Subject: Fused plug-in switches for our overhead busway

We fit out machine shops fed from overhead busway, and the machines move often. For each branch we need a fusible plug-in switch: a closed box that plugs onto an outlet, switches the load and holds three fuses. We will take about 2,000 a year.

The supply is 600 V, 60 Hz, three-phase four-wire, 200 A. With class J fuses (146 mm long, blades 28.6 x 4.8 mm) it must withstand a 200 kA fault. Some sites need 244 mm class R fuses in the same box. Keep 25 mm through air between poles and across the open switch. Cables are 6 AWG to 350 kcmil, earth wires 14 to 2 AWG, in conduit of trade size 1-1/2 to 3-1/2 chosen on site. It hangs indoors: IP40, casing at most 20 K above the room.

The busway's earthed housing has a face 127 mm wide and flanges you can grip 44 mm behind it. No drilling. An outlet shows four bars 6.35 mm thick, 49 mm apart along the run, standing 6, 18, -6 and -18 mm off the centre line. A spare slot lies 104 mm from the outlet's centre. Side play must stay under 2 mm.

There is room for 700 mm along the run, 500 mm across and 360 mm out from the busway. The cover must open 90 degrees within 950 mm. Two people lift it, so 35 kg at most.

It is worked from the floor by hook stick, from the end or the upper side, with no more than 150 N. A slow hand must not slow the contacts. Nobody may open it, plug it in or pull it off while ON, or switch it ON while open; an inspector with a tool may open it. Padlocks have 8 mm shackles.

You are a sheet-metal and switchgear shop. I understand your turret cannot shear one ring inside another, and that assembly is by hand.

---

**What has to fit in the box**

Each phase needs a contact on the busway, a switch, a fuse and a cable lug, and the neutral needs a way through. I can put the fuses beside the switch or in line with it. One three-pole moulded base at 70 mm pitch is 218 mm wide. Two side by side take 436 mm, and the linkage on one flank needs another 76 mm, which breaks the 500 mm limit. So everything runs in line: line jaw at 100 mm from the handle end, blade pivot at 175, fuse clips at 204 and 303, lug at 332. For that, a body 548 mm long and 420 mm wide would do.

The longer fuses need 98 mm more. The pan therefore has a second set of holes for the load base, 99 mm further on. In a 548 mm body that would leave the cables 103 mm to the far wall, where 350 kcmil asks 127 mm, so the body is 573 mm long.

Mass sets the sheet. The box has about 1 m2 of skin, so 1.5 mm steel weighs 12 kg. At 2.5 mm it would weigh 20 kg and take the unit from about 33 kg to 41 kg. I keep 1.5 mm and put thicker steel only where loads enter: 3 mm plates behind the walls and 4 mm hanger channels outside them. The end walls are separate and screwed on. A one-piece welded box would be stiffer, but the whole handle mechanism would then have to be built inside it by hand instead of on the bench.

**Holding on to the busway**

The contacts go straight in, so anything that grips behind the flanges must first pass them. Fixed hooks would need a sideways slide, which the stabs forbid. I use a pair of hooks at each end, with a shank slanted at 15 degrees, running in a slot in the hanger. With a pair at the far end only, the stabs would have to hold the handle end against the hook stick. Eighteen turns of an M6 screw open the barbs from 112 mm to about 132 mm, enough to pass the 127 mm face.

At 2.8 N m each screw pulls 2.8 / (0.2 x 0.006) = 2.3 kN. If the box's back took that, 1.5 mm sheet would dent. A 10 mm steel stop in the plane of each pair meets the busway's face instead, and the force closes within the hanger. A bent bracket with inner faces 128 mm apart locates the box sideways.

A phosphor bronze contact rubs the earthed housing with two legs, and is meant to touch before the stabs do. A lead joins it to the earth lug.

**Contacts that ignore the hand**

If the handle drove the blades directly, a slow hand would draw a long arc. So the handle only loads a compression spring, through a cam. The hub turns 120 degrees. When closing, its crank has 55 degrees of free play, then pushes the cam to dead centre. From there the spring throws the cam the rest of its 100 degrees, and the free play lets it run ahead of a handle that is held. The cam carries the rotor through its 38 degrees. With 13 coils of 3.2 mm wire the spring has about 14 N/mm; compressed 34 mm at dead centre, it pushes with about 480 N.

The switch must work from the end or from the upper side. The two hub axes cross at the rotor's middle pole, so bevel gears would either be very large or sit among live blades. Two tie rods with bought ball ends and a bell crank go round the corner of the box instead, and the threaded ends take up assembly tolerance.

Each hub carries a lever of 3 mm steel. It steps 20 mm off the box, so that it clears the cover and the hook stick gets behind it, and ends in an 18 mm eye 150 mm from the axis. At ON the end lever stands 15 degrees past upright, toward the busway, so a stick slanting up from in front pushes it there, and pulls it outward and down for OFF. The upper one points out over the cover at OFF and toward the handle end at ON, away from the conduits.

The blades are 4.8 mm copper, moulded into one glass-polyester rotor. Each heel turns in a sprung jaw, so there is no braid to fatigue. Each arc is drawn into five insulated steel plates. Base and hood close each line jaw into a cell, entered by a slot at most 10.4 mm wide.

**Who may open what, and when**

The cover hinges at the far end. A hinge along the lower side would swing through less room, but this way the free edge lies at the handle end, where the hub, latch, catch and pawl can all act on it. At ON, one bar rocked by the hub holds the cover catch and hooks a tail behind the edge of the busway's spare slot. Plugged in at ON, the tail strikes the busway. A pawl that feels the cover blocks the bar while the cover is open. A quarter turn of a screw frees the catch for the inspector.

**Copper and insulation**

Straps and links are 20 x 4.8 mm copper: 200 A / 96 mm2 = 2.1 A/mm2 away from the bolt holes. The contacts have two leaves of 20 x 2 mm, hence 2.5 A/mm2. They are copper-chromium-zirconium, silvered, and backed by steel springs that press each leaf with an estimated 60 N.

Bases and stab insulator are compression-moulded glass polyester with 1 degree of draft and cored undersides. The hood is flame-retardant PBT and the hubs are glass-filled nylon, both injection moulded.

**Making 2,000**

Most steel parts are laser cut, and where they are bent the inside radius is one thickness. That also solves the conduit entries: five concentric rings are slit by laser, leaving ties, and sealed inside. The pan goes to the turret, which extrudes and taps its collars. Press tools are reserved for what repeats: 16 contacts and 15 arc plates a unit, about 30,000 a year of each, plus the backing springs and links. Fuses, rod ends, buffers, earth lug, clinch hardware and screws are bought.

Contacts are first bolted to their bars, and the mechanism is riveted to its bridge. Bases, rotor and mechanism go onto the pan. The handle wall is built complete and screwed to the body. Then come the stab insulator with its straps, the pan slid in beneath the strap ends, the arc chutes and hood, the upper hub with its lever, the tie rod, the far wall, the hooks and stops of both ends, and last the fuses and cover.

**Check against the request**

- Size: met, levers included. 635 mm of 700 from padlock lug to far hanger, 453 mm of 500 from hinge screw to upper lever. The hub axes lie 179 mm from the busway and a lever ends 165 mm from its axis, so it reaches at most 179 + 165 = 344 mm of the 360 mm out.
- Mass: not yet shown. The sum is 32.7 kg of 35 with 360 g fuses, so each long fuse, which is heavier, may add 0.77 kg at most. To be weighed with both; if it is over, the hangers or wall plates must be lightened.
- Cover: met. It passes 90 degrees and reaches 276 + 590 + 6 = 872 mm of the 950 from the busway.
- Side play: met, 128 - 127 = 1 mm of the 2, at the bracket and at the closed hooks.
- Busway: met without drilling. The barbs close 44 mm behind the face, and stabs and tail stand where the outlet has its bars and slot.
- Hand force: not yet shown at the end lever, even with a slanting stick; missed at the upper lever. The hub needs an estimated 17 N m, which would be 330 N on a 51 mm bracket; at the eye of either lever, and square to it, it is 17 / 0.15 = 113 N. The spring resists most about 30 degrees before dead centre, where on opening the end lever stands 73 degrees above level. An upright stick would need 113 / cos 73 = 386 N there, one that leans 40 degrees from upright 113 / cos 33 = 135 N. Ten degrees nearer ON the spring still has 92% of that torque and the stick pulls less squarely: 104 / cos 43 = 142 N, too near 150 N for an estimate. The upper lever turns level, so the same stick would need 113 / sin 40 = 176 N. At ON its eye also lies over the box, 145 mm behind the cover's face, where a stick from the floor in front cannot reach it and one from the end pulls along the lever. So the upper side stays open: before release its lever must give way to one that a stick can pull down in front of the cover, which isn't in the model yet. Until that is cured, the switch is to be worked at the end lever. To be measured; if the end lever needs too much, it has 16 mm of room to grow.
- Contact speed: independent of the hand by layout. On opening, the spring meets the rotor with an estimated 9 N m against 6 N m of friction, a thin margin to be tested.
- 25 mm through air: met at the contacts (29 mm) and across the open switch (26.5 mm). The line straps pass 8 mm apart, but a moulded rib stands 17 mm above them, and the way through air goes over it: 17 + 2 + 17 = 36 mm from strap to strap, and 8 + 2 + 17 = 27 mm from the head of a joint bolt. So it is met there too. The rib and the straps' epoxy coat are to be proved by a voltage test.
- Fuses: both lengths fit. The 200 kA fault is to be tested, and so is breaking the 200 A load at 600 V.
- Cables: the 19 mm lug bore takes 350 kcmil; its grip on 6 AWG is to be proved by a pull test. The rings are in the upper side, not in the wall the phase lugs face, so NEC Table 312.6(A) asks 127 mm to that wall for 350 kcmil and 102 mm for 4/0. There are 227 mm, so it is met, and 128 mm with long fuses, where the tolerances from lug to wall still have to be summed against the 1 mm left. The neutral lug does face the rings, 212 mm off, which is too near for 350 kcmil; its cable must go in from below, where there are 176 mm.
- Earth wire and conduit: met, by the bought lug for 14 to 2 AWG and the five rings for 1-1/2 to 3-1/2. A conduit in an inner ring needs a bonding jumper.
- Casing: 75 W / (1 m2 x 7 W/m2K) is about 11 K on average, against 20 K. The cover over the fuses will be hotter, by how much is to be tested.
- IP40: to be tested, and only when mounted, since the busway covers the tail's slot.
- Interlocks: provided; to be proved on the first units.
- Padlocks: met, with 10 mm holes for 8 mm shackles.

design.py (build123d, millimetres) builds the pieces and their assembly, and ends with product, the parts list, where each made piece names the folder of its shop programs. Part 1 of 3:

FILE: design.py
"""Fusible busway plug-in switch, 200 A, 600 V, three poles and neutral."""
from math import atan2, cos, degrees, dist, hypot, radians, sin, tan

from build123d import *


# Places: y from the handle end, a above the box's middle, h from its back toward the cover.
SHEET, PLATE, BAR, LEAF, DRAFT = 1.5, 3, 4.8, 2, 1
BEND = 2 * SHEET
PILOT, CLEAR5, CLEAR6, COARSE6, CLEAR8, CLINCH5, CLINCH6, CLINCH_NUT = 3.8, 5.5, 6.6, 7, 8.2, 5, 6, 6.4
TAP, COLLAR = 5, 1.3  # extruded holes, with 3.5 turns of M5
PIN, PIN_HOLE, POST, POST_HOLE = 8, 8.3, 10, 10.3  # short and long shoulder rivets
O, SIDES = Location(), (1, -1)


def polar(r, angle, about=(0, 0)):
    return about[0] + r * cos(radians(angle)), about[1] + r * sin(radians(angle))


def turned(points, angle):
    return [polar(hypot(x, y), degrees(atan2(y, x)) + angle) for x, y in points]


# Enclosure
LENGTH, HALF, RIM, DEPTH = 573, 210, 283.5, 286
COVER_HALF, COVER_LIP, COVER_OVER = 212.5, 20, 4
MID = COVER_HALF + 3.3
HINGE_H, HINGE_Y, EAR_A, COVER_SWING = 276, 586, COVER_HALF - SHEET - 1.8, 215
SIDE_SCREWS, SIDE_SCREW_A, BACK_SCREWS, BACK_SCREW_H = (36, 114, 258), 196.5, (-172, -58, 58, 172), 10.5
WALL_SCREWS = [(-h, s * SIDE_SCREW_A) for h in SIDE_SCREWS for s in SIDES] + [(-BACK_SCREW_H, a) for a in BACK_SCREWS]
KNOCKOUTS, KNOCKOUT_RINGS = ((192, 471), (109, 355)), (51, 64, 76, 92, 105)  # conduit 1-1/2 to 3-1/2
SLIT, WIDE_TIE, KNOCKOUT_TIES, SEAL_D, SEAL_T = 1.1, 5, (1.2, 1.8, 2.4, 3, 3.6), 120, 0.5

# Mount, for a busway face 127 wide
BUS_HALF, BUS_BAR, OUTLET_Y = 64, 6.35, 197  # bus bar thickness
HANGER_X, HANGER_W, HANGER_HALF, HANGER_HIGH, HANGER_T = -56, 70, 81, 24, 4
HANGER_HOLES = [(x, a) for x in (-16, 16) for a in (-55.5, 55.5)]
HOOK_W, HOOK_OUT, HOOK_REACH, HOOK_TRAVEL, HOOK_THREAD, HOOK_HOLE, RETAINER = 10, 14.5, 50, 18, 27, 7, 2
HOOK_BITE, HOOK_SLANT, HOOK_SLOT, HOOK_FLOAT = 8, 15, 12, 0.5
HOOK_ENDS = (LENGTH + SHEET + HOOK_OUT, -SHEET - HOOK_OUT)  # far pair, near pair
HOOK_START, HOOK_GUIDE, HOOK_SCREW_A = HANGER_X - HANGER_W / 2 + HANGER_T + RETAINER, HANGER_X + (HANGER_W - HANGER_T) / 2, BUS_HALF - HOOK_BITE / 2
BUS_FACE, STOP_SCREWS, STOP_THREAD = 2 * PLATE, (20, -20), 14  # the busway's face stands clear of the tabs' bends
TAB_Y, TAB_W, EARTH_Y, EARTH_A, EARTH_BOLTS = 81, 50, 66, 56, (35, -35)
WALL_BOND, COVER_BOND, RING_T = (-255, -170), (-20, 547), 1.2  # studs of the cover's earth lead

# Drive; all its pivots, slots and spigots are greased
HUB_X, HUB_Y, HUB_D, HUB_T, HUB_LIFT, SPIGOT_D, SPIGOT, HUB_PCR = -173, 175, 66, 3, 0.8, 46, 6, 16
HUB_HOLES = [polar(HUB_PCR, 45 + 90 * k) for k in range(4)]
HUB_SCREWS, STANDOFF_D, END_TURN, TOP_TURN = HUB_HOLES[::2], 8.7, 15, 75
LOCK_U, LOCK_V, LOCK_W, PADLOCK = 54, 31, 28, 10
GRIP_ROOT, GRIP_LOW, GRIP_HIGH, GRIP_RISE, GRIP_R, GRIP_EYE = 51, -8, 22, 24, 150, 18  # the hubs' levers
HASP_A, HASP_Y, HASP_SLOT = (-17, 14), 13.7, -27
TOP_HUB_A = HALF + HUB_LIFT + 1.2  # the upper hub floats clear of its wall
THROW, CAM_THROW, ROTOR_THROW, DEAD_CENTRE = 120, 100, 38, 55  # the whole linkage
CRANK_PLAY, ROTOR_PLAY = DEAD_CENTRE, CAM_THROW - ROTOR_THROW  # the cam flies from dead centre to either end past a handle that is held
CRANK_R, DISC_R, OFF_FLAT, ON_FLAT, SPACER, LEVER_HALF = 40, 38, 30, 34, 6, 10
END_PIN, TOP_PIN = polar(CRANK_R, 180 + THROW / 2), polar(CRANK_R, -THROW / 2)
CRANK_Y, LEVER_Y = SPIGOT - HUB_LIFT - SHEET + PLATE, 2 * PLATE + 0.2
BELL_Y, BELL_A, BELL_X, BELL_T, BELL_BACK, BELL_ARM = 54, 157, 28, 4, 24, 135
BALL_D, BALL_W, BALL_LIFT, ROD_END = 12.7, 9, 5, 30  # rod ends, ISO 12240-4 series K, M6
BALL_OUT = BALL_LIFT + BALL_W / 2
BELL_MID, BELL_HALF, TIE_RODS = -BALL_OUT - BELL_T / 2, BELL_X + BELL_T / 2, (118, 82)
PAN_HALF = 130
ARM_A, CAM_A, CRANK_A = (PAN_HALF + PLATE + SPACER + k * (PLATE + 0.2) for k in range(3))
CAM_R, DRIVE_R, DRIVE_TURN, ARM_R, RISER_TURN, RISER_R, RISER_HALF = 35, 26, 220, 40, 15, 40, 24
DRIVE_PIN, ARM_PIN = polar(DRIVE_R, DRIVE_TURN), polar(ARM_R, 90 - ROTOR_THROW - ROTOR_PLAY / 2)
END_STOP, = turned([(44, -LEVER_HALF - POST / 2)], 180 - THROW / 2)
TOP_STOP, = turned([(31, RISER_HALF + POST / 2)], RISER_TURN + THROW)
STUD_R, ANCHOR, ROD_NECK, SPRING_D, SPRING_WIRE = 45, 126, 15, 21, 3.2
STUD = polar(STUD_R, -DEAD_CENTRE)
ROD_TURN, ROD_TURN_ON = (degrees(atan2(-y, ANCHOR + PLATE / 2 - x)) for x, y in (STUD, polar(STUD_R, CAM_THROW - DEAD_CENTRE)))
SPRING_FITTED = (ANCHOR - STUD[0]) / cos(radians(ROD_TURN)) - ROD_NECK - SPRING_D / 2 * tan(radians(ROD_TURN))
RETURN_A, RETURN_R, RETURN_TURN, RETURN_D, RETURN_WIRE, RETURN_END = 168, 82, 250, 14, 2, 3.2  # the handle spring
RETURN_EYES = [polar(RETURN_R, RETURN_TURN), *turned([(RISER_R + 1.5 * PLATE, PLATE / 2 - RISER_HALF)], RISER_TURN)]
RETURN_FITTED = dist(*RETURN_EYES) + 2 * RETURN_END
BRIDGE_SCREWS = [(x, s * 38) for x in (86, 112) for s in SIDES]
SHORT, LONG, PIVOT = PLATE + 0.5, SPACER + PLATE + 0.5, SPACER + 3 * PLATE + 0.7  # shoulders of the rivets
HEAD_RIM, HEAD_T, TAIL_STEP, SPACER_D = 3, 2, 1.9, 16

# Interlocks, about the end hub
BAR_PIVOT, PAWL_PIVOT, PAWL_SWING, PAWL_KEEPER = (63, -38), (-65, -150), 12, 40
LATCH_PIVOT, LATCH_EYE, LATCH_ROOT, LATCH_STOP, LATCH_SWING, LATCH_BITE = (-58, 13), (-104, 5), 94.4, 30, 6, 4
PLATE_PINS = [BAR_PIVOT, PAWL_PIVOT, polar(PAWL_KEEPER, 90 + PAWL_SWING / 2, PAWL_PIVOT), LATCH_PIVOT, polar(LATCH_STOP, 90, LATCH_PIVOT)]
PLATE_SCREW, PLATE_STUDS = (-85, -91), [(BELL_MID, 177), (2, 120)]
PLATE_BOLTS = [(HANGER_X - HUB_X + x, a) for x, a in HANGER_HOLES] + [PLATE_SCREW, *PLATE_STUDS]
LEVER_W, SPUR_A, TAIL_Y, TAIL_A, TAIL_SLOT = 16, -62, 93, (-26, -50), (-52, -9)
PULL_X, PULL_A, PULL_FITTED, PULL_D, PULL_WIRE, EYE, EYE_SLACK = PAWL_PIVOT[0] + 1.5, -172, 88, 8, 0.9, 3, 0.65
PULL_SPAN = PULL_FITTED + 2 * EYE_SLACK  # between the holes that a tension spring hooks into
CATCH_A, CATCH_Y, CATCH_W, CATCH_EYE, STOP_RIVETS = -59, 47, 20, (6, 13.5), ((22, -27), (78, -27))

# Current path
POLES, BAR_W = (70, 0, -70), 20
JAW_FORM, CLIP_FORM, STAB_FORM = (BAR, 20, 8), (BAR, 10, 18), (BUS_BAR, 11, 18)  # gap, lean of the legs, contact flat


def slope(gap, lean):
    """Length of a jaw's leaning leg."""
    return (BAR_W / 2 - gap / 2 + LEAF * (3 * cos(radians(lean)) - 2)) / sin(radians(lean))


def grip_height(gap, lean, flat):
    return LEAF * (2 + 3 * sin(radians(lean))) + slope(gap, lean) * cos(radians(lean)) + flat / 2


BLADE_R, BLADE_W, JAW_DROP, ROTOR_R, ROTOR_T, ROTOR_W, KEY_D = 75, 22, 6, 36, 13, 50, 5.5
ROTOR_FACE, ROTOR_BOLTS, BUFFER_D = ROTOR_R + ROTOR_T / 2, [(v, a) for a in (120, -120) for v in (-10, 10)], 26
BUFFERS = [turned([(ROTOR_FACE - 3, s * (ROTOR_W + BUFFER_D) / 2)], turn)[0] for s, turn in ((-1, 270 - ROTOR_THROW), (1, 270))]
FUSE_BLADE, CLIP_SPAN, H_SHIFT = 28.6, 99, 99  # UL 248, 200 A: class J, 146 long, as drawn; class H, K and R, 244 long, with the load base moved
LINK_PITCH, JAW_SCREW, JAW_TAIL, STRAP_BOLT, STRAP_HOLE, RISER_Y = 29, 21, 27, 37, 9, 53
LINE_Y, CLIP_Y = HUB_Y - BLADE_R, HUB_Y + LINK_PITCH
LOAD_Y = CLIP_Y + CLIP_SPAN
LUG_Y = LOAD_Y + LINK_PITCH  # cables have 227 to bend in, and 128 with the long fuses
SWITCH_SEATS, LOAD_SEATS = (LINE_Y - JAW_SCREW, HUB_Y - JAW_SCREW, CLIP_Y + JAW_SCREW), (LOAD_Y - JAW_SCREW, LUG_Y + JAW_SCREW)
JAW_H = -HUB_X - JAW_DROP - grip_height(*JAW_FORM)
FUSE_H = JAW_H + grip_height(*CLIP_FORM)
DECK_H, BASE_HIGH, SEAT_HIGH, BASE_WALL, ROOF_H, HOOD_WALL, HOOD_SKIRT, SHIELD_Y = JAW_H - BAR, 12, 14, 4, 246, 2.5, 130, 120.5
PAN_H, PAN_Y = DECK_H - SEAT_HIGH - BASE_HIGH, (62, 464)
BARRIERS, BARRIER_HIGH, BASE_SCREW_A, SWITCH_SCREWS, LOAD_SCREWS = (-105, -35, 35, 105), 112, 117, (80, 243), (LOAD_Y - 25, LOAD_Y + 50)
CHUTE_Y, CHUTE_W, CHUTE_L, CHEEK_T, CHEEK_TAB = 90, 39, 48, 2, 20
SPLITTERS, SPLITTER_TABS, SPLITTER_HOLE = [-HUB_X + 12 + 7 * k for k in range(5)], (-14, 14), 3.5
HOOD_SCREWS, FOOT_A, FOOT_SCREWS = [(a, 90) for a in BARRIERS[1:3]], 142, (120, 405)
STAB_PITCH, STAB_STEP, STRAP_H, STAB_NUT_T, NOSE = 49, 12, 24, 10, (87, 180)
STABS = [(k * STAB_STEP, OUTLET_Y + n * STAB_PITCH) for k, n in ((1.5, -0.5), (0.5, -1.5), (-0.5, 0.5), (-1.5, 1.5))]  # A, B, C, N
STRAP_RIBS, RIB_RETURN = [k * STAB_PITCH - 10.5 for k in (-1, 0, 1)], 16
CLAMP_POSTS = [(a, y) for y in (1.5 * STAB_PITCH, -1.5 * STAB_PITCH, -20) for a in (-51, 51)]
STAB_POSTS = CLAMP_POSTS[:4]
NEUTRAL, NEUTRAL_SCREWS, EARTH_LUG = (STABS[3][0], 485), ((-24, -28), (24, -28)), (85, 485)
LUG_W, LUG_HIGH, LUG_FLOOR, LUG_BORE = 28, 44, 12, 19
EARTH_TANG, EARTH_HIGH, EARTH_SCREW = 4, 22, 18


# Frames: z points to the cover, the busway, the handle end, the hinge end, the top
def front(a, y, h, turn=0):
    return Location(Plane((-h, y, MID + a), (0, 0, 1), (-1, 0, 0))) * Rot(Z=turn)


def rear(a, y, h, turn=0):
    return front(a, y, h) * Rot(Y=180) * Rot(Z=turn)


def near(x, a, y, turn=0):
    return Pos(x, y, MID + a) * Rot(X=90) * Rot(Z=turn)


def far(x, a, y):
    return Pos(x, y, MID + a) * Rot(X=-90)


def up(x, y, a, turn=0):
    """x and y count from the rotor's axis."""
    return Pos(HUB_X + x, HUB_Y + y, MID + a) * Rot(Z=turn)


def aimed(start, end, side):
    """x runs from start to end, and z lies as near to side as it can."""
    way = (end - start).normalized()
    return Location(Plane(start, way, way.cross(Vector(side).cross(way))))


# Features
def rect(x0, y0, x1, y1, r=0):
    return [(x0, y0, r), (x1, y0, r), (x1, y1, r), (x0, y1, r)]


def tongue(x0, x1, length, r=0):
    return [(x0, 0), (x1, 0), (x1, length, r), (x0, length, r)]


def sized(points, d):
    return [(x, y, d) for x, y in points]


def pad(place, amount, outline, holes=(), taper=0, mode=Mode.ADD):
    """Extrudes an outline of (x, y) or (x, y, corner radius), with holes (x, y, d)."""
    with BuildSketch() as sketch:
        Polygon(*[p[:2] for p in outline], align=None)
        for x, y, r in (p for p in outline if any(p[2:])):
            fillet(sketch.vertices().sort_by_distance((x, y, 0))[0], r)
        for x, y, d in holes:
            with Locations((x, y)):
                Circle(d / 2, mode=Mode.SUBTRACT)
    extrude(place * sketch.face(), amount, dir=Plane(place).z_dir, taper=taper, mode=mode)


def cut(place, amount, outline, taper=0):
    pad(place, amount, outline, taper=taper, mode=Mode.SUBTRACT)


def flange(place, turn, at, angle, t, outline, holes=(), r=None):
    """Bends a flange off the edge y = at of the turned sheet, along the outline's first side, and returns its place."""
    centre = t + (r or t) if angle > 0 else -(r or t)
    axis = place * Rot(Z=turn) * Pos(0, at, centre)
    root = Wire.make_polygon([(x, 0, z - centre) for x, z, _ in rect(outline[0][0], 0, outline[1][0], t)])
    revolve(axis * Face(root), Axis(axis.position, Plane(axis).x_dir * angle), abs(angle))
    place = axis * Rot(X=angle) * Pos(0, 0, -centre)
    pad(place, t, outline, holes)
    return place


def bore(points, d, z0, z1):
    with Locations(*[(x, y, (z0 + z1) / 2) for x, y in points]):
        Cylinder(d / 2, abs(z1 - z0), mode=Mode.SUBTRACT)


def boss(points, d, root, tip, mode=Mode.ADD):
    """Drafted posts, d across at the tip."""
    with Locations(*[Pos(x, y, (root + tip) / 2) * Rot(X=0 if tip > root else 180) for x, y in points]):
        Cone(d / 2 + abs(tip - root) * tan(radians(DRAFT)), d / 2, abs(tip - root), mode=mode)


def rivet_holes(points, z, d=PIN):
    """Countersunk at the face z, so that the tails are upset flush."""
    with Locations(*[Pos(x, y, z) * Rot(X=0 if z else 180) for x, y in points]):
        CounterSinkHole((d - TAIL_STEP) / 2, (d - TAIL_STEP) / 2 + 1, PLATE, 90)


def collars(place, points, z=SHEET):
    with Locations(*[place * Pos(x, y, z) for x, y in points]):
        Cylinder((TAP + SHEET) / 2, 2 * COLLAR)
        Cylinder(TAP / 2, 2 * SHEET, mode=Mode.SUBTRACT)


def arc(r, start, sweep):
    return Edge.make_three_point_arc(*[polar(r, start + sweep * k / 2) for k in range(3)])


def arc_slot(r, start, sweep, d, slack=0, place=O):
    """Lets a pin of d run through sweep, with slack to each side."""
    short = degrees(slack / r)
    with BuildSketch() as sketch:
        SlotArc(arc(r, start + short, sweep - 2 * short), d + 2 * slack)
    extrude(place * sketch.sketch, PLATE, dir=(0, 0, 1), mode=Mode.SUBTRACT)


def spun(profile):
    with BuildSketch(Plane.XZ) as sketch:
        Polygon(*profile, align=None)
    revolve(sketch.sketch.faces(), Axis.Z)


def disc(r):
    with BuildSketch() as sketch:
        Circle(r)
    extrude(sketch.sketch, PLATE)


def hexagon(z, amount, flats, mode=Mode.ADD):
    pad(Pos(Z=z), amount, [polar(flats / 3 ** 0.5, 60 * k) for k in range(6)], mode=mode)


# Enclosure
def make_body():
    w, l, d, lip, gap = HALF - BEND, LENGTH / 2 - BEND, RIM - BEND, 19, 0.4
    screws = [(s * FOOT_A, y) for s in SIDES for y in FOOT_SCREWS] + [(a, OUTLET_Y + y) for a, y in STAB_POSTS]
    screws += [(NEUTRAL[0] + a, NEUTRAL[1] + y) for a, y in NEUTRAL_SCREWS]
    with BuildPart() as p:
        pad(O, SHEET, rect(-w, BEND, w, LENGTH - BEND),  # holes in the back
            sized(screws, CLEAR5) + sized([EARTH_LUG] + [(a, EARTH_Y) for a in EARTH_BOLTS], CLEAR6))
        cut(Pos(0, OUTLET_Y), SHEET, rect(-NOSE[0] / 2 - 0.4, -NOSE[1] / 2 - 0.4, NOSE[0] / 2 + 0.4, NOSE[1] / 2 + 0.4, 5))
        cut(Pos(0, TAIL_Y), SHEET, rect(TAIL_SLOT[0], -1, TAIL_SLOT[1], PLATE + 1, 1))
        for turn in (0, 180):
            flange(Pos(0, LENGTH / 2), turn, l, 90, SHEET, [(gap - w, 0), (w - gap, 0), (w - gap - lip, lip), (gap + lip - w, lip)],
                   [(a, BACK_SCREW_H - BEND, CLINCH_NUT) for a in BACK_SCREWS])
        for turn, holes in ((90, []), (-90, [(LENGTH / 2 - HUB_Y, -HUB_X - BEND, SPIGOT_D + 0.5)])):
            side = flange(Pos(0, LENGTH / 2), turn, w, 90, SHEET, tongue(-l, l, d), holes)
            for s in SIDES:
                flange(side, 90 * s, l, 90, SHEET, [(s * gap, 0), (s * d, 0), (s * d, lip), (s * (gap + lip), lip)],
                       [(s * (h - BEND), w - SIDE_SCREW_A, CLINCH_NUT) for h in SIDE_SCREWS])
        # The turret shears no ring inside another, so they are slit, and sealed from inside
        with BuildSketch() as slits:
            for d, tie in zip(KNOCKOUT_RINGS, KNOCKOUT_TIES):  # two more ties, wider from ring to ring, let the inner ones break first
                short = [degrees((wide + SLIT) / (d - SLIT)) for wide in (WIDE_TIE, tie, tie, WIDE_TIE)]
                for k in range(3):
                    SlotArc(arc((d - SLIT) / 2, 90 + 120 * k + short[k], 120 - short[k] - short[k + 1]), SLIT)
        for h, y in KNOCKOUTS:
            extrude(Pos(HALF, y, h) * Rot(Y=-90) * slits.sketch, SHEET, dir=(-1, 0, 0), mode=Mode.SUBTRACT)
    return p.part


def make_handle_wall():
    screws = WALL_SCREWS + [(HANGER_X + x, a) for x, a in HANGER_HOLES] + [(HUB_X + PLATE_SCREW[0], PLATE_SCREW[1])]
    with BuildPart() as p:
        pad(O, SHEET, rect(-RIM, SHEET - HALF, -0.5, HALF - SHEET, 2),
            sized(screws, CLEAR5) + [(HUB_X, 0, SPIGOT_D + 1)] + [(HUB_X + x, a, CLINCH5) for x, a in PLATE_STUDS])  # flush studs
        cut(Pos(HUB_X, 0) * Rot(Z=END_TURN + 180), SHEET, rect(LOCK_U - LOCK_W - 0.5, LOCK_V - 0.5, LOCK_U + 0.5, LOCK_V + 6.5))
    return p.part


def make_hinge_wall():
    w, y = EAR_A - BEND, HINGE_Y - LENGTH - BEND
    ear = [(1, 0), (35, 0), (35, y + 2.8, 2), (9, y + 2.8), (5, y + 6, 3), (-7, y + 6, 5), (-7, y - 5, 4), (1, y - 8)]
    with BuildPart() as p:
        pad(O, SHEET, rect(-RIM, -w, -0.5, w, 2),
            sized(WALL_SCREWS + [(HANGER_X + x, a) for x, a in HANGER_HOLES], CLEAR5) + [(WALL_BOND[0], -WALL_BOND[1], CLINCH5)])
        for s in SIDES:
            flange(O, 90 - 90 * s, w, 90, SHEET, [(s * (x - HINGE_H), *rest) for x, *rest in ear], [(-s * HINGE_H, y, 6.3)])
    return p.part


def make_cover():
    w, l, lip = COVER_HALF - BEND, LENGTH / 2 + COVER_OVER - BEND, COVER_LIP - BEND
    pivot, middle = HINGE_Y - LENGTH / 2, Pos(0, LENGTH / 2)
    side = [(-l, 0), (l, 0), (l, 0.5), (pivot + 8, 0.5, 6), (pivot + 8, lip, 6), (-l - BEND, lip, 1), (-l - BEND, 0.5), (-l, 0.5)]
    with BuildPart() as p:
        pad(O, SHEET, rect(-w, LENGTH / 2 - l, w, LENGTH / 2 + l),  # holes and slot
            [(-CATCH_A, CATCH_Y, 6.4), (-COVER_BOND[0], COVER_BOND[1], CLINCH5)] + [(x - CATCH_A, y + CATCH_Y, 4.1) for x, y in STOP_RIVETS])
        cut(Pos(0, HASP_Y), SHEET, rect(LATCH_BITE - HASP_A[1], -2.3, -HASP_SLOT, 2.3, 0.5))
        flange(middle, 180, l, 90, SHEET, [(-w, 0), (w, 0), (w + 1, 1), (w + 1, lip), (-w - 1, lip), (-w - 1, 1)])
        flange(middle, 0, l, 90, SHEET, tongue(-w, w, DEPTH - HINGE_H - BEND))
        for s in SIDES:
            flange(middle, 90 * s, w, 90, SHEET, [(s * x, *rest) for x, *rest in side], [(s * pivot, DEPTH - HINGE_H - BEND, 6.3)])
    return p.part


def make_pan():
    high = PAN_H - SHEET - 2 * BEND
    with BuildPart() as p:
        pad(O, SHEET, rect(BEND - PAN_HALF, PAN_Y[0], PAN_HALF - BEND, PAN_Y[1]))
        for s in SIDES:
            collars(O, [(s * BASE_SCREW_A, y) for y in (*SWITCH_SCREWS, *LOAD_SCREWS, *[y + H_SHIFT for y in LOAD_SCREWS])])
            leg = flange(O, 90 * s, PAN_HALF - BEND, 90, SHEET, tongue(s * PAN_Y[0], s * PAN_Y[1], high),
                         [(s * (HUB_Y + y), PAN_H + HUB_X + x - BEND, CLEAR5) for x, y in BRIDGE_SCREWS[:3 + s]])
            foot = flange(leg, 0, high, -90, SHEET, tongue(s * PAN_Y[0], s * PAN_Y[1], 20))
            collars(foot, [(s * y, FOOT_A - PAN_HALF - SHEET) for y in FOOT_SCREWS], 0)
    return p.part


# Mount
def make_hanger():
    t, notch, slot = HANGER_T, 38, HOOK_SLOT / 2
    w, l, high, hook = HANGER_W / 2 - 2 * t, HANGER_HALF, HANGER_HIGH - 2 * t, HOOK_OUT - 2 * t
    with BuildPart() as p:
        pad(O, t, [(-w, -l), (w, -l), (w, l), (-w, l), (-w, notch), (3 - w, notch, 2), (3 - w, -notch, 2), (-w, -notch)],
            sized(HANGER_HOLES, CLEAR5) + [(0, 0, 16)])
        guide = flange(O, -90, w, 90, t, tongue(-l, l, high, 3), [(a, hook, HOOK_HOLE) for a in STOP_SCREWS])  # the stop's holes
        for s in SIDES:  # the hooks' holes and slots
            flange(O, 90, w, 90, t, tongue(s * notch, s * l, high, 3), [(s * HOOK_SCREW_A, hook, HOOK_HOLE)])
            cut(guide * Pos(s * HOOK_SCREW_A, hook), t, rect(-slot, -HOOK_W / 2 - 0.4, slot, high))
    return p.part


def make_stiffener():
    """Backs the far hanger, and takes the hooks' moment to the hinge wall's side screws."""
    l, edge = SIDE_SCREW_A - 11, SIDE_SCREWS[1] - PLATE
    with BuildPart() as p:
        pad(O, PLATE, [(-edge, -l), (-24, -l, 5), (-24, l, 5), (-edge, l)], [(HANGER_X + x, a, CLEAR5) for x, a in HANGER_HOLES])
        flange(O, 90, edge, 90, PLATE, tongue(-l, l, 16, 5))
    return p.part


def hook_blank():
    def shank(x, side, r):
        return HOOK_GUIDE + x, side + x * tan(radians(HOOK_SLANT)), r

    w, bite, back, end, stop = HOOK_W / 2, HOOK_BITE / 2, 16, HOOK_REACH + 16, -HANGER_T / 2 - HOOK_TRAVEL
    inner = [(HOOK_START, -w), (HOOK_GUIDE - 40, -w, 5), shank(stop - 5, -w, 5), shank(5, -w, 5), (HOOK_GUIDE + 16, bite, 5)]
    barb = [(HOOK_REACH, bite, 1), (HOOK_REACH, -bite, 1), (HOOK_REACH + 6, -bite, 2), (end, 2 * bite, 3), (end, back, 4)]
    outer = [(HOOK_GUIDE + 12, back, 5), shank(5, w, 3), shank(stop, w, 1), (HOOK_GUIDE + stop, w, 0.5), (HOOK_START, w)]
    with BuildPart() as p:
        pad(O, HOOK_W, inner + barb + outer)
    return p.part


def make_hook():
    """Its slanted shank runs in the hanger's slot: backed off, the barbs open to 132 and pass the busway; drawn in, they shut to 112 and are
    held there, in line with their screws."""
    with BuildPart() as p:
        add(hook_blank())
        with Locations(Pos(HOOK_START, 0, HOOK_W / 2) * Rot(Y=-90)):
            CounterBoreHole(2.5, 3, HOOK_THREAD, HOOK_THREAD + 3)
    return p.part


def stop_blank():
    root = HANGER_X + HANGER_W / 2
    half = [(root, HOOK_SCREW_A - HOOK_SLOT, 2), (BUS_FACE - 4, BUS_HALF - 1.5, 2), (BUS_FACE, BUS_HALF - 1.5, 1)]
    with BuildPart() as p:
        pad(O, HOOK_W, half + [(x, -a, r) for x, a, r in reversed(half)])
    return p.part


def make_hook_stop():
    """Fitted with each pair of hooks. It meets the busway's face in their plane, so that their pull closes within the hanger and spares the box."""
    with BuildPart() as p:
        add(stop_blank())
        with Locations(*[Pos(HANGER_X + HANGER_W / 2, a, HOOK_W / 2) * Rot(Y=-90) for a in STOP_SCREWS]):
            CounterBoreHole(2.5, 3, STOP_THREAD, STOP_THREAD + 3)
    return p.part


def make_tab_bracket():
    w, l = BUS_HALF - PLATE, TAB_W / 2
    with BuildPart() as p:
        pad(O, PLATE, rect(-w, -l, w, l), [(a, EARTH_Y - TAB_Y, CLEAR6) for a in EARTH_BOLTS])
        cut(Pos(0, TAIL_Y - TAB_Y), PLATE, rect(-TAIL_SLOT[1], -1.5, -TAIL_SLOT[0], PLATE + 1.5, 1.5))
        for turn, reach in ((90, 60), (-90, 54)):
            tip = reach - 2 * PLATE
            flange(O, turn, w, 90, PLATE, [(-l, 0), (l, 0), (l, 25), (l - 2, tip, 5), (2 - l, tip, 5), (-l, 25)])
    return p.part


def make_earth_contact():
    """Its legs go in between the busway's flanges and rub the housing there."""
    w, r = 11, 2 * SHEET
    with BuildPart() as p:
        pad(O, SHEET, rect(r - EARTH_A, -w, EARTH_A - r, w), [(a, 0, CLEAR6) for a in EARTH_BOLTS])
        for s in SIDES:
            leg = flange(O, 90 * s, EARTH_A - r, 90, SHEET, tongue(-w, w, 38), r=r)
            flange(leg, 0, 38, 20, SHEET, tongue(-w, w, 8, 3), r=r)
    return p.part


# Drive
def make_hub():
    """Keyed by two steel standoffs or sleeves, which also take the clamping of its screws."""
    with BuildPart() as p:
        boss([(0, 0)], HUB_D, 0, HUB_T)
        fillet(p.edges().sort_by(Axis.Z)[-1], 0.8)
        boss([(0, 0)], SPIGOT_D + 6, 0, -HUB_LIFT)  # thrust ring and cored spigot
        boss([(0, 0)], SPIGOT_D - 0.2, 0, -SPIGOT)
        boss([(0, 0)], SPIGOT_D - 6, -SPIGOT, 0, Mode.SUBTRACT)
        boss(HUB_HOLES, 13, 0, -SPIGOT)
        bore(HUB_SCREWS, STANDOFF_D + 0.2, -SPIGOT, HUB_T)
        bore(HUB_HOLES[1::2], 6.2, -SPIGOT, HUB_T)  # shut from behind by the crank
    return p.part


def hook_lever():
    """Steps off the box at the edge x = -GRIP_ROOT, clear of the cover, and ends in an eye for the hook stick."""
    eye = GRIP_R - GRIP_ROOT - (GRIP_RISE + 3 * PLATE) * cos(radians(45))
    step = flange(O, 90, GRIP_ROOT, 45, PLATE, tongue(GRIP_LOW, GRIP_HIGH, GRIP_RISE))
    flange(step, 0, GRIP_RISE, -45, PLATE, tongue(GRIP_LOW, GRIP_HIGH, eye + 14, 13), [((GRIP_LOW + GRIP_HIGH) / 2, eye, GRIP_EYE)])


def make_top_lever():
    with BuildPart() as p:
        pad(O, PLATE, [(-GRIP_ROOT, GRIP_LOW), (-22, -22, 4), (22, -22, 4), (22, 22, 4), (-GRIP_ROOT, GRIP_HIGH)], sized(HUB_HOLES[1::2], 6.3))
        hook_lever()
    return p.part


def make_hub_bracket():
    """Its small eye takes the padlock at OFF, and its lever the hook stick."""
    root = LOCK_V - PLATE - 1
    with BuildPart() as p:
        pad(O, PLATE, [(-GRIP_ROOT, -root), (-10, -root), (-10, -22, 2), (22, -22, 4), (22, 22, 4), (-GRIP_ROOT, GRIP_HIGH)], sized(HUB_HOLES, 6.3))
        flange(O, 180, root, 90, PLATE, tongue(10, GRIP_ROOT, 24, 5), [(LOCK_U - 12, 14, PADLOCK)])
        hook_lever()
    return p.part


def make_wall_plate():
    """Backs the handle wall, carries the linkage, and ends outside in the lock lug."""
    notch = turned([(-LOCK_U - 4, -LOCK_V), (LOCK_W - LOCK_U + 4, -LOCK_V)], END_TURN)
    eye, neck, pin = LATCH_EYE[1] + PULL_SPAN, BELL_HALF + 0.5 - PLATE, BELL_Y - 2 * PLATE
    head = [(neck - 4, 106, 1.5), (neck - 4, 110, 1.5), (neck, 110), (neck, BELL_A + 12), (neck - 4, BELL_A + 12), (neck - 14, 186, 5)]
    with BuildPart() as p:
        pad(O, PLATE, [(148, -72, 5), (148, 106, 5), *[(BELL_MID + s * x, *rest) for s in SIDES for x, *rest in head[::s]], (-80, 106, 2),
                       (-80, -68, 3), (-94, -82, 3), (-94, -162, 5), (notch[0][0], -162, 5), (*notch[0], 2), (*notch[1], 2), (0, -72, 5)],
            sized(PLATE_BOLTS, CLEAR5) + [(0, 0, SPIGOT_D + 0.3)])
        rivet_holes([END_STOP], PLATE, POST)
        rivet_holes(PLATE_PINS, PLATE)
        for s in SIDES:  # the bell crank's ears
            ear = [(110, 0), (BELL_A + 12, 0), (BELL_A + 12, pin + 12, 10), (BELL_A - 10, pin + 12, 10), (110, 14, 5)]
            flange(Pos(BELL_MID, 0), 90 * s, neck, -90, PLATE, [(s * a, *rest) for a, *rest in ear], [(s * BELL_A, pin, PIN_HOLE)])
        flange(O, 180 + END_TURN, LOCK_V, 90, PLATE, tongue(LOCK_U - LOCK_W, LOCK_U, 33, 5), [(LOCK_U - 12, 22.3, PADLOCK)])
        step = flange(O, 90, 80, -45, PLATE, tongue(eye - 4, eye + 8, 13))
        flange(step, 0, 13, 45, PLATE, tongue(eye - 4, eye + 8, 14, 2), [(eye, -LATCH_EYE[0] - 95.6, EYE)])  # anchors the latch's spring
    return p.part


def make_end_crank():
    with BuildPart() as p:
        with BuildSketch():
            Circle(DISC_R)
        extrude(amount=PLATE)
        for turn, flat in ((270, OFF_FLAT), (273.7 + THROW, ON_FLAT)):  # the sprung interlock bar detents on these flats
            cut(Rot(Z=turn), PLATE, rect(flat, -DISC_R, DISC_R + 1, DISC_R))
        bore(turned(HUB_SCREWS, END_TURN), STANDOFF_D + 0.2, 0, PLATE)
    return p.part


def make_end_lever():
    """Its arm meets the stop rivet at ON, its tail at OFF."""
    w, reach = LEVER_HALF, CRANK_R + 11
    tail = 2 * degrees(atan2(END_STOP[1], END_STOP[0])) - 180 + THROW / 2
    with BuildPart() as p:
        disc(27)
        for turn in (180 + THROW / 2, tail):
            pad(Rot(Z=turn - 90), PLATE, tongue(-w, w, reach, 5))
        bore(turned(HUB_SCREWS, END_TURN), STANDOFF_D, 0, PLATE)
        bore([END_PIN], CLINCH6, 0, PLATE)
    return p.part


def make_bell_crank():
    """Takes the tie rods round the corner of the box, so that the two hubs turn alike and either works the switch."""
    w, pivot = BELL_HALF - 2 * BELL_T, BELL_BACK - 2 * BELL_T
    arm = turned([(0, -15), (CRANK_R + 8, -10), (CRANK_R + 8, 10)], BELL_ARM)
    with BuildPart() as p:
        pad(O, BELL_T, [(-w, -14), (w, -22), (w, 14), (-w, 22)])
        for s in SIDES:
            flange(O, 90 * s, w, 90, BELL_T, [(-14, 0), (22, 0), (22, pivot - 2, 8), *[(x, y + pivot, 8) for x, y in arm], (-14, 6, 5)],
                   [(0, pivot, PIN_HOLE), (*polar(CRANK_R, BELL_ARM, (0, pivot)), CLINCH6 if s > 0 else 6.2)])
    return p.part


def spring_window(place):
    """Leaves a square bar along the edge x = 0, for a hook of the handle spring."""
    cut(place, PLATE, rect(-PLATE - 12, -7, -PLATE, 7, 3))


def make_drive_crank():
    """A C between the upper hub and the pivot rivet. Its coarse holes let that hub centre itself, and leave its sleeves a seat."""
    w, high = RISER_HALF, TOP_HUB_A - SPIGOT - CRANK_A - 4 * PLATE
    (x, y), *screws = [(x, RISER_R - y) for x, y in turned([TOP_PIN, *turned(HUB_SCREWS, TOP_TURN)], 90 - RISER_TURN)]
    with BuildPart() as p:
        disc(CAM_R)
        pad(Rot(Z=RISER_TURN), PLATE, rect(0, -w, RISER_R, w))
        arc_slot(DRIVE_R, DRIVE_TURN - CRANK_PLAY, CRANK_PLAY, PIN, 0.3)  # free play about the cam's pin
        bore([(0, 0)], POST_HOLE, 0, PLATE)
        riser = flange(O, RISER_TURN - 90, RISER_R, 90, PLATE, tongue(-w, w, high))
        spring_window(riser * Pos(w, RETURN_A - CRANK_A - 2 * PLATE))
        flange(riser, 0, high, 90, PLATE, [(-w, 0), (w, 0), (w, 12, 5), (x + 11, y - 8, 8), (x + 11, y + 10, 8), (w, RISER_R + 25, 15), (-w, RISER_R + 25, 10)],
               [(0, RISER_R, SPACER_D + 0.5), (x, y, CLINCH6), *sized(screws, COARSE6)])
    return p.part


def make_cam():
    """Carries three pins: the crank's, the spring rod's and the rotor arm's. Opening, it meets the arm 17 degrees past dead centre."""
    with BuildPart() as p:
        with BuildSketch():
            Circle(CAM_R)
            for x, y in (STUD, ARM_PIN):
                SlotCenterPoint((x / 2, y / 2), (x, y), 22)
        extrude(amount=PLATE)
        bore([(0, 0)], POST_HOLE, 0, PLATE)
        rivet_holes([STUD, DRIVE_PIN], 0)
        rivet_holes([ARM_PIN], PLATE)
    return p.part


def make_rotor_arm():
    """One is bolted to each end of the rotor as its bearing; the upper one's slot takes the cam's pin."""
    w, edge, bolts = 18, ROTOR_FACE - PLATE, ARM_A - PLATE - ROTOR_BOLTS[0][1]
    half = [(edge, w), (-10, w, 10), (-36, 40, 10), (-ARM_R - 12, 14, 30)]
    with BuildPart() as p:
        pad(O, PLATE, half + [(x, -y, *r) for x, y, *r in reversed(half)], [(0, 0, POST_HOLE)])
        arc_slot(ARM_R, 180 - ROTOR_PLAY / 2, ROTOR_PLAY, PIN, 0.3)
        flange(O, -90, edge, -90, PLATE, tongue(-w, w, bolts + 7, 3), [(v, bolts, CLEAR5) for v, _ in ROTOR_BOLTS[:2]])
    return p.part


def side_plate(outline, screws, inside):
    """Carries a rotor arm, whose tab reaches in through the slot, and the rotor's two buffers."""
    pad(O, PLATE, outline, sized(screws, CLEAR5))
    arc_slot(ROTOR_FACE + 4.2, 243 - ROTOR_THROW, ROTOR_THROW + 54, 11)
    rivet_holes([(0, 0)], inside, POST)
    rivet_holes(BUFFERS, PLATE - inside, POST)


def make_bridge():
    w, edge, eye = 52, RETURN_R - 1.5 * PLATE, RETURN_A - PAN_HALF - 2 * PLATE
    root = turned([(edge, PLATE / 2 - 24), (edge, PLATE / 2)], RETURN_TURN)
    with BuildPart() as p:
        side_plate([(-70, -20, 20), *root, (45, -58, 20), (70, -w, 20), (ANCHOR - PLATE, -w), (ANCHOR - PLATE, w), (-70, w, 50)], BRIDGE_SCREWS, 0)
        rivet_holes([TOP_STOP], 0, POST)
        seat = flange(O, -90, ANCHOR - PLATE, 90, PLATE, tongue(-w, w, 24, 5))
        cut(seat * Pos(0, CRANK_A - PAN_HALF - 1.5 * PLATE), PLATE, rect(-7.8, -2, 7.8, 2))
        post = flange(O, RETURN_TURN - 90, edge, 90, PLATE, tongue(-PLATE / 2, 24 - PLATE / 2, eye + 12, 2))
        spring_window(post * Pos(-PLATE / 2, eye) * Rot(Z=180))
    return p.part


def make_bearing_plate():
    with BuildPart() as p:
        side_plate([(-70, -60, 40), (98, -60, 10), (98, 50, 5), (60, 50, 20), (-70, 8, 15)], BRIDGE_SCREWS[:2], PLATE)
    return p.part


def make_spring_rod():
    half = [(-8, 8, 7), (6, 8, 5), (ROD_NECK, 11, 1), (ROD_NECK, 6), (ANCHOR - 8, 6, 3)]
    with BuildPart() as p:
        pad(O, PLATE, half + [(x, -y, *r) for x, y, *r in reversed(half)], [(0, 0, PIN_HOLE)])
    return p.part


def ring(outer, inner, length):
    with BuildPart() as p:
        spun([c[:2] for c in rect(inner / 2, 0, outer / 2, length)])
    return p.part


def make_main_spring():
    return ring(SPRING_D, SPRING_D - 2 * SPRING_WIRE, SPRING_FITTED)


def tension_spring(d, wire, length):
    r, eye = (d - wire) / 2, d - 3 * wire
    with BuildPart() as p:
        spun([c[:2] for c in rect(d / 2 - wire, eye, d / 2, length - eye)])
        with Locations((0, 0, r), (0, 0, length - r)):
            Torus(r, wire / 2, rotation=(90, 0, 0))
        Box(2 * d, 2 * d, length, align=(Align.CENTER, Align.CENTER, Align.MIN), mode=Mode.INTERSECT)
    return p.part


def make_interlock_spring():
    """One returns both pawl and interlock bar, one the latch, one the catch."""
    return tension_spring(PULL_D, PULL_WIRE, PULL_FITTED)


def make_handle_spring():
    """Crosses the drive crank's axis between the two snaps, and takes the hubs on to ON or OFF."""
    return tension_spring(RETURN_D, RETURN_WIRE, RETURN_FITTED)


def rivet_top(shoulder, d):
    r, head = d / 2, d / 2 + HEAD_RIM
    return [(r, 0), (r, shoulder), (head, shoulder), (head, shoulder + HEAD_T), (0, shoulder + HEAD_T)]


def make_rivet(shoulder, d):
    r = (d - TAIL_STEP) / 2
    with BuildPart() as p:
        spun([(0, -PLATE), (r + 1, -PLATE), (r, 1 - PLATE), (r, 0), *rivet_top(shoulder, d)])
    return p.part


# Interlocks
def make_interlock_bar():
    """Rocked by the end crank: at ON its ear holds the cover and its tail holds the busway."""
    top, low, x, eye = -OFF_FLAT, -OFF_FLAT - LEVER_W, PAWL_PIVOT[0], PULL_X + PULL_SPAN
    ear, knee, jog, (t, b) = 83, 153, TAIL_Y - LEVER_Y - 2 * PLATE, TAIL_A
    spur = [(x - 12, low, 1.5), (x - 12, SPUR_A - 7, 1), (x - 6, SPUR_A - 7, 1), (x - 6, SPUR_A), (x + 1, SPUR_A, 1), (x + 1, low, 1.5)]
    with BuildPart() as p:
        pad(O, PLATE, [(-ear, top), (-ear, low), *spur, (-30, low, 20), (20, low - 5, 20), (49, low - 5, 5),
                       (eye - 4, PULL_A + 10, 20), (eye - 4, PULL_A - 6, 2), (eye + 7, PULL_A - 6, 3),
                       (74, low, 5), (141, low, 3), (146, b, 3), (knee, b), (knee, t), (57, t, 10), (46, top, 10)],
            [(*BAR_PIVOT, PIN_HOLE), (eye, PULL_A, EYE)])
        flange(O, 90, ear, -90, PLATE, tongue(low, top, 17, 2))  # drops in front of the cover catch
        web = flange(O, -90, knee, -90, PLATE, tongue(-t, -b, jog))
        # The barb rises behind the edge of the busway's slot; plugged in at ON, the tip strikes the busway; pulled off at ON, the shoulder strikes the back.
        flange(web, 0, jog, 90, PLATE, [(-t, 0), (-b, 0), (-b, 55, 2), (-t, 55, 2), (-t, 48, 1), (14 - t, 48, 2), (14 - t, 40, 2), (-t, 40, 1),
                                        (-t, 8.7), (4, 8.7, 2), (4, 0.7, 2), (-t, 0.7)])
    return p.part


def make_pawl():
    """Once the cover leaves its nose, its finger stands under the bar's spur and bars ON."""
    reach, nose, tail = SPUR_A - 1.5 - PAWL_PIVOT[1], SHEET - DEPTH - HUB_X - PAWL_PIVOT[0], PULL_A - PAWL_PIVOT[1]
    finger = turned([(6, 50), (6, reach), (-6, reach), (-6, 52)], -PAWL_SWING)
    with BuildPart() as p:
        pad(O, PLATE, [(-5, tail - 6, 3), (5.5, tail - 6, 2), (5.5, tail + 6), (10, 0, 10), (17, 32, 10), *sized(finger, 1), (-16, 51, 5), (-22, 45, 5),
                       (nose, 45, 4.5), (nose, 35, 4.5), (-22, 35, 5), (-10, 24, 5), (-10, 0, 10)], [(0, 0, PIN_HOLE), (PULL_X - PAWL_PIVOT[0], tail, EYE)])
        arc_slot(PAWL_KEEPER, 87 - PAWL_SWING / 2, PAWL_SWING + 6, PIN + 0.6)  # a second rivet keeps it flat
    return p.part


def make_latch():
    """The padlock tab. Its ramp lets the cover shut, its barb holds it, and a thumb presses it down to open."""
    (x, a), (low, high), knee, neck = LATCH_PIVOT, HASP_A, 78, HASP_A[1] - LATCH_BITE - 0.7
    face = DEPTH + HUB_X - LATCH_ROOT
    with BuildPart() as p:
        pad(O, PLATE, [(-knee, neck), (-knee, low), (x + 10, low, 8), (x + 14, a + LATCH_STOP + 10, 8), (x - 11, a + LATCH_STOP + 10, 8), (x - 11, neck, 3)],
            [(x, a, PIN_HOLE)])  # all that lies under the cover
        arc_slot(LATCH_STOP, 90 - LATCH_SWING, LATCH_SWING, PIN, 0.3, Pos(x, a))  # its ends are the stops
        step = flange(O, 90, knee, -30, PLATE, tongue(low, neck, 14))
        flange(step, 0, 14, 27.5, PLATE,  # leans with the arc of the cover's slot, and masks that slot's spare length
               [(low, 0), (neck, 0), (neck, face + 1), (high, face + 1, 0.5), (high, face + 3, 2), (-4, face + 29, 4), (low, face + 29, 4),
                (low, face - 2.3), (HASP_SLOT - 1, face - 2.3, 1), (HASP_SLOT - 1, 12, 2), (low, 2)],
               [(-7, face + 14, PADLOCK), (LATCH_EYE[1], -LATCH_EYE[0] - LATCH_ROOT, EYE)])
    return p.part


def make_catch():
    w = CATCH_W / 2
    with BuildPart() as p:
        pad(Pos(0, -w), PLATE, tongue(-w, w, 3 * w, 2), [(0, w, 6)])
        web = flange(O, 180, w, 90, PLATE, tongue(-w, w, 19), [(-CATCH_EYE[0], CATCH_EYE[1] - 2 * PLATE, EYE)])
        flange(web, 0, 19, -90, PLATE, tongue(-w, w, 12, 3))
    return p.part


def make_catch_stop():
    """Drawn about the defeat screw. Its corner stops the catch both ways, and its lug anchors the catch's spring."""
    w, eye, edge = CATCH_W / 2, CATCH_EYE[0] + PULL_SPAN, -CATCH_W / 2 - 3 * PLATE
    with BuildPart() as p:
        pad(O, PLATE, [(w, -w), (w, edge - 16, 3), (eye + 12, edge - 16, 3), (eye + 12, edge), (45, edge, 5), (32, -w, 5)], sized(STOP_RIVETS, 4.1))
        flange(O, 0, edge, 90, PLATE, tongue(eye - 4, eye + 12, 14, 2), [(eye, CATCH_EYE[1] - 2 * PLATE, EYE)])
    return p.part


def fork(gap, lean, flat, tail=True):
    """A contact, bolted to its bar between its leaves, which lean in, lie flat on the blade and flare. The tail only keeps it in line."""
    w, leg = BAR_W / 2, slope(gap, lean)
    pad(O, LEAF, rect(-w, -w, w, w), [(0, 0, CLEAR8)])
    if tail:
        pad(Pos(0, w), LEAF, tongue(-w, w, JAW_TAIL - w, 2), [(0, JAW_SCREW - w, 5)])
    for s in SIDES:
        leaning = flange(O, 90 * s, w, 90 + lean, LEAF, tongue(-w, w, leg))
        leaf = flange(leaning, 0, leg, -lean, LEAF, tongue(-w, w, flat))
        flange(leaf, 0, flat, -25, LEAF, tongue(-w, w, 5, 2))
    return leaning * Pos(0, leg)


def make_jaw():  # grips a blade's tip, or its heel
    with BuildPart() as p:
        fork(*JAW_FORM)
    return p.part


def make_fuse_clip():
    """The fuse's blade seats on the ear, and its body lies between the two clips with 3 to spare."""
    seat = (FUSE_BLADE - CLIP_FORM[2]) / 2 - 0.7
    with BuildPart() as p:
        flange(fork(*CLIP_FORM), -90, BAR_W / 2, 90, LEAF, tongue(seat, seat + 8, 5, 1))
    return p.part


def make_stab():
    with BuildPart() as p:
        fork(*STAB_FORM, tail=False)
    return p.part


def make_stab_nut():  # too wide to turn between the legs of a stab, jaw or clip, where no spanner fits
    w = BAR_W / 2
    with BuildPart() as p:
        pad(O, STAB_NUT_T, rect(1.5 - w, -w, w - 1.5, w, 1), [(0, 0, 8)])
    return p.part


def backing_spring(form, t, width):
    """Held under the bar by its contact's bolt, it reaches round both to the contact flats and leaves the slot open at both ends."""
    r, w, foot, tip = 4 * t, width / 2, BAR_W / 2, 6
    out, rise = form[0] / 2 + LEAF + t + r - foot, grip_height(*form) - tip / 2 + BAR - r
    leg = (out ** 2 + rise ** 2 - (2 * r + t) ** 2) ** 0.5
    lean = degrees(atan2(2 * r + t, leg) - atan2(out, rise))
    with BuildPart() as p:
        pad(O, t, rect(-foot, -w, foot, w), [(0, 0, CLEAR8)])
        for s in SIDES:
            flange(flange(O, 90 * s, foot, 90 + lean, t, tongue(-w, w, leg), r=r), 0, leg, -lean, t, tongue(-w, w, tip, 2), r=r)
    return p.part


def make_jaw_spring():
    return backing_spring(JAW_FORM, SHEET, 16)


def make_clip_spring():
    return backing_spring(CLIP_FORM, LEAF, 18)


def make_stab_spring():
    return backing_spring(STAB_FORM, LEAF, 18)


def make_blade():
    w, tip = BLADE_W / 2, BLADE_R + BAR_W / 2
    with BuildPart() as p:
        pad(O, BAR, [(-w, -w, 3), (tip, -w, 3), (tip, w, 3), (-w, w, 10)], [(ROTOR_R, 0, KEY_D)])
    return p.part


def blades():
    return [Pos(Z=a - BAR / 2) * make_blade() for a in POLES]


def make_rotor():  # moulded over the three blades and through their key holes
    with BuildPart() as p:
        pad(Location(Plane.YZ.offset(ROTOR_FACE)), -ROTOR_T, rect(-ROTOR_W / 2, 1.5 - PAN_HALF, ROTOR_W / 2, PAN_HALF - 1.5, 2), taper=DRAFT)
        with Locations(*[(ROTOR_R, v, a) for v, a in ROTOR_BOLTS]):
            Cone(CLEAR5 / 2, 3, ROTOR_T, rotation=(0, 90, 0), mode=Mode.SUBTRACT)
        add(blades(), mode=Mode.SUBTRACT)
    return p.part


def make_link():  # joins heel jaw and line clip, or load clip and lug
    with BuildPart() as p:
        pad(O, BAR, rect(-BAR_W / 2, -JAW_SCREW - 8, BAR_W / 2, LINK_PITCH + JAW_SCREW + 8, 2.5),
            sized([(0, 0), (0, LINK_PITCH)], CLEAR8) + sized([(0, -JAW_SCREW), (0, LINK_PITCH + JAW_SCREW)], 5))
    return p.part


def make_line_link():
    w = BAR_W / 2
    with BuildPart() as p:
        pad(O, BAR, rect(-w, -w, w, STRAP_BOLT + 9, 2.5), [(0, 0, CLEAR8), (0, JAW_SCREW, 5), (0, STRAP_BOLT, CLEAR8)])
    return p.part


def make_strap(pole):
    """From its stab, past the stab's spring and round the end of the pan, to the line link: 96 mm2."""
    (a, y), lane, w = STABS[pole], POLES[pole], BAR_W / 2
    s, cross, high, bolt = w if a > lane else -w, y - BAR_W - 1, JAW_H - STRAP_H - 3 * BAR, LINE_Y - STRAP_BOLT - RISER_Y
    with BuildPart() as p:
        pad(O, BAR, [(lane - s, RISER_Y), (lane + s, RISER_Y), (lane + s, cross - w, 2.5), (a + s, cross - w, 2), (a + s, y + w, 2), (a - s, y + w, 2),
                     (a - s, cross + w, 1.5), (lane - s, cross + w, 3)], [(a, y, CLEAR8)])
        riser = flange(Pos(lane, RISER_Y), 180, 0, 90, BAR, tongue(-w, w, high))
        flange(riser, 0, high, 90, BAR, tongue(-w, w, bolt + 9, 2), [(0, bolt, STRAP_HOLE)])
    return p.part


def make_neutral_strap():
    w, start = BAR_W / 2, STABS[3][1] - NEUTRAL[1]
    with BuildPart() as p:
        pad(O, BAR, rect(-w, start - w, w, LUG_W / 2, 2.5), [(0, 0, CLEAR8), (0, -JAW_SCREW, CLEAR5), (0, start, CLEAR8)])
    return p.part


def make_arc_plate(end=(4.5, 1)):
    """Five, insulated from each other, draw the arc into their notches and split it in six. end: a tab beyond the cheek, as staked."""
    w, l, (wide, long) = CHUTE_W / 2, CHUTE_L / 2 - 1, end
    tip = HUB_Y - BLADE_R - BAR_W / 2 - 3 - CHUTE_Y
    with BuildPart() as p:
        pad(O, SHEET, [(-w, -l, 2), (w, -l, 2), (w, l, 2), (7, l, 2), (4.5, tip, 2), (0, tip - 9, 1), (-4.5, tip, 2), (-7, l, 2), (-w, l, 2)])
        for s in SIDES:
            for y in SPLITTER_TABS:
                pad(Pos(s * w, y), SHEET, rect(0, -1.5, s * CHEEK_T, 1.5))
                pad(Pos(s * (w + CHEEK_T), y), SHEET, rect(0, -wide / 2, s * long, wide / 2))
    return p.part


def make_chute_cheek():
    """Gassing wall of an arc chute. Its tabs stand in the switch base and in the hood's roof."""
    l, w, top = CHUTE_L / 2, CHEEK_TAB / 2, ROOF_H - DECK_H - 0.2
    half = [(w, -12, 2), (w, 0), (l, 0, 2), (l, top, 2), (w, top), (w, top + HOOD_WALL, 1.5)]
    with BuildPart() as p:
        pad(O, CHEEK_T, half + [(-x, *rest) for x, *rest in reversed(half)],
            [(y, h + SHEET / 2 - DECK_H, SPLITTER_HOLE) for y in SPLITTER_TABS for h in SPLITTERS])
    return p.part


def make_lug():  # 6 AWG to 350 kcmil, bolted from under its bar
    w, axis = LUG_W / 2, LUG_FLOOR + LUG_BORE / 2
    with BuildPart() as p:
        pad(O, LUG_HIGH, rect(-w, -w, w, w))
        bore([(0, 0)], 8, 0, axis)
        bore([(0, 0)], 16, axis, LUG_HIGH)
        with Locations((0, 0, axis)):
            Cylinder(LUG_BORE / 2, LUG_W, rotation=(90, 0, 0), mode=Mode.SUBTRACT)
    return p.part


# Insulators
def plinth(x0, y0, x1, y1, high, seats, lugs):
    """A cored block. The bars lie on posts with blind holes, between ribs that keep them, the contacts' tails and the lugs in line."""
    pad(O, high, rect(x0, y0, x1, y1, 4), taper=DRAFT)
    cut(O, high - BASE_WALL, rect(x0 + BASE_WALL, y0 + BASE_WALL, x1 - BASE_WALL, y1 - BASE_WALL, 2), DRAFT)
    boss(seats, 12, high, high + SEAT_HIGH)
    boss(seats, PILOT, high + SEAT_HIGH, high - 1, Mode.SUBTRACT)
    for places, half, above in ((seats, BAR_W / 2, LEAF), (lugs, LUG_W / 2, 9)):
        for x, y in places:
            for s in SIDES:
                pad(Pos(x + s * (half + 2.35), y, high), SEAT_HIGH + BAR + above, rect(-2.5, 3 - half, 2.5, half - 3, 1), taper=DRAFT)


def barrier(high, x0, y0, x1, y1):
    t = 1.1 + high * tan(radians(DRAFT))
    pad(Pos(Z=BASE_HIGH), high, rect(x0 - t, y0 - t, x1 + t, y1 + t), taper=DRAFT)


def pole_base(y0, y1, seats, lugs, screws, barriers):
    plinth(-109, y0, 109, y1, BASE_HIGH, *[[(a, y) for a in POLES for y in places] for places in (seats, lugs)])
    for s in SIDES:
        pad(Pos(s * (BASE_SCREW_A - 1), 0), BASE_WALL, rect(-10, y0 + 6, 10, y1 - 6, 2), taper=DRAFT)
        bore([(s * BASE_SCREW_A, y) for y in screws], CLEAR5, 0, BASE_WALL)
    for start, end, high in barriers:
        for a in BARRIERS:
            barrier(high, a, start, a, end)
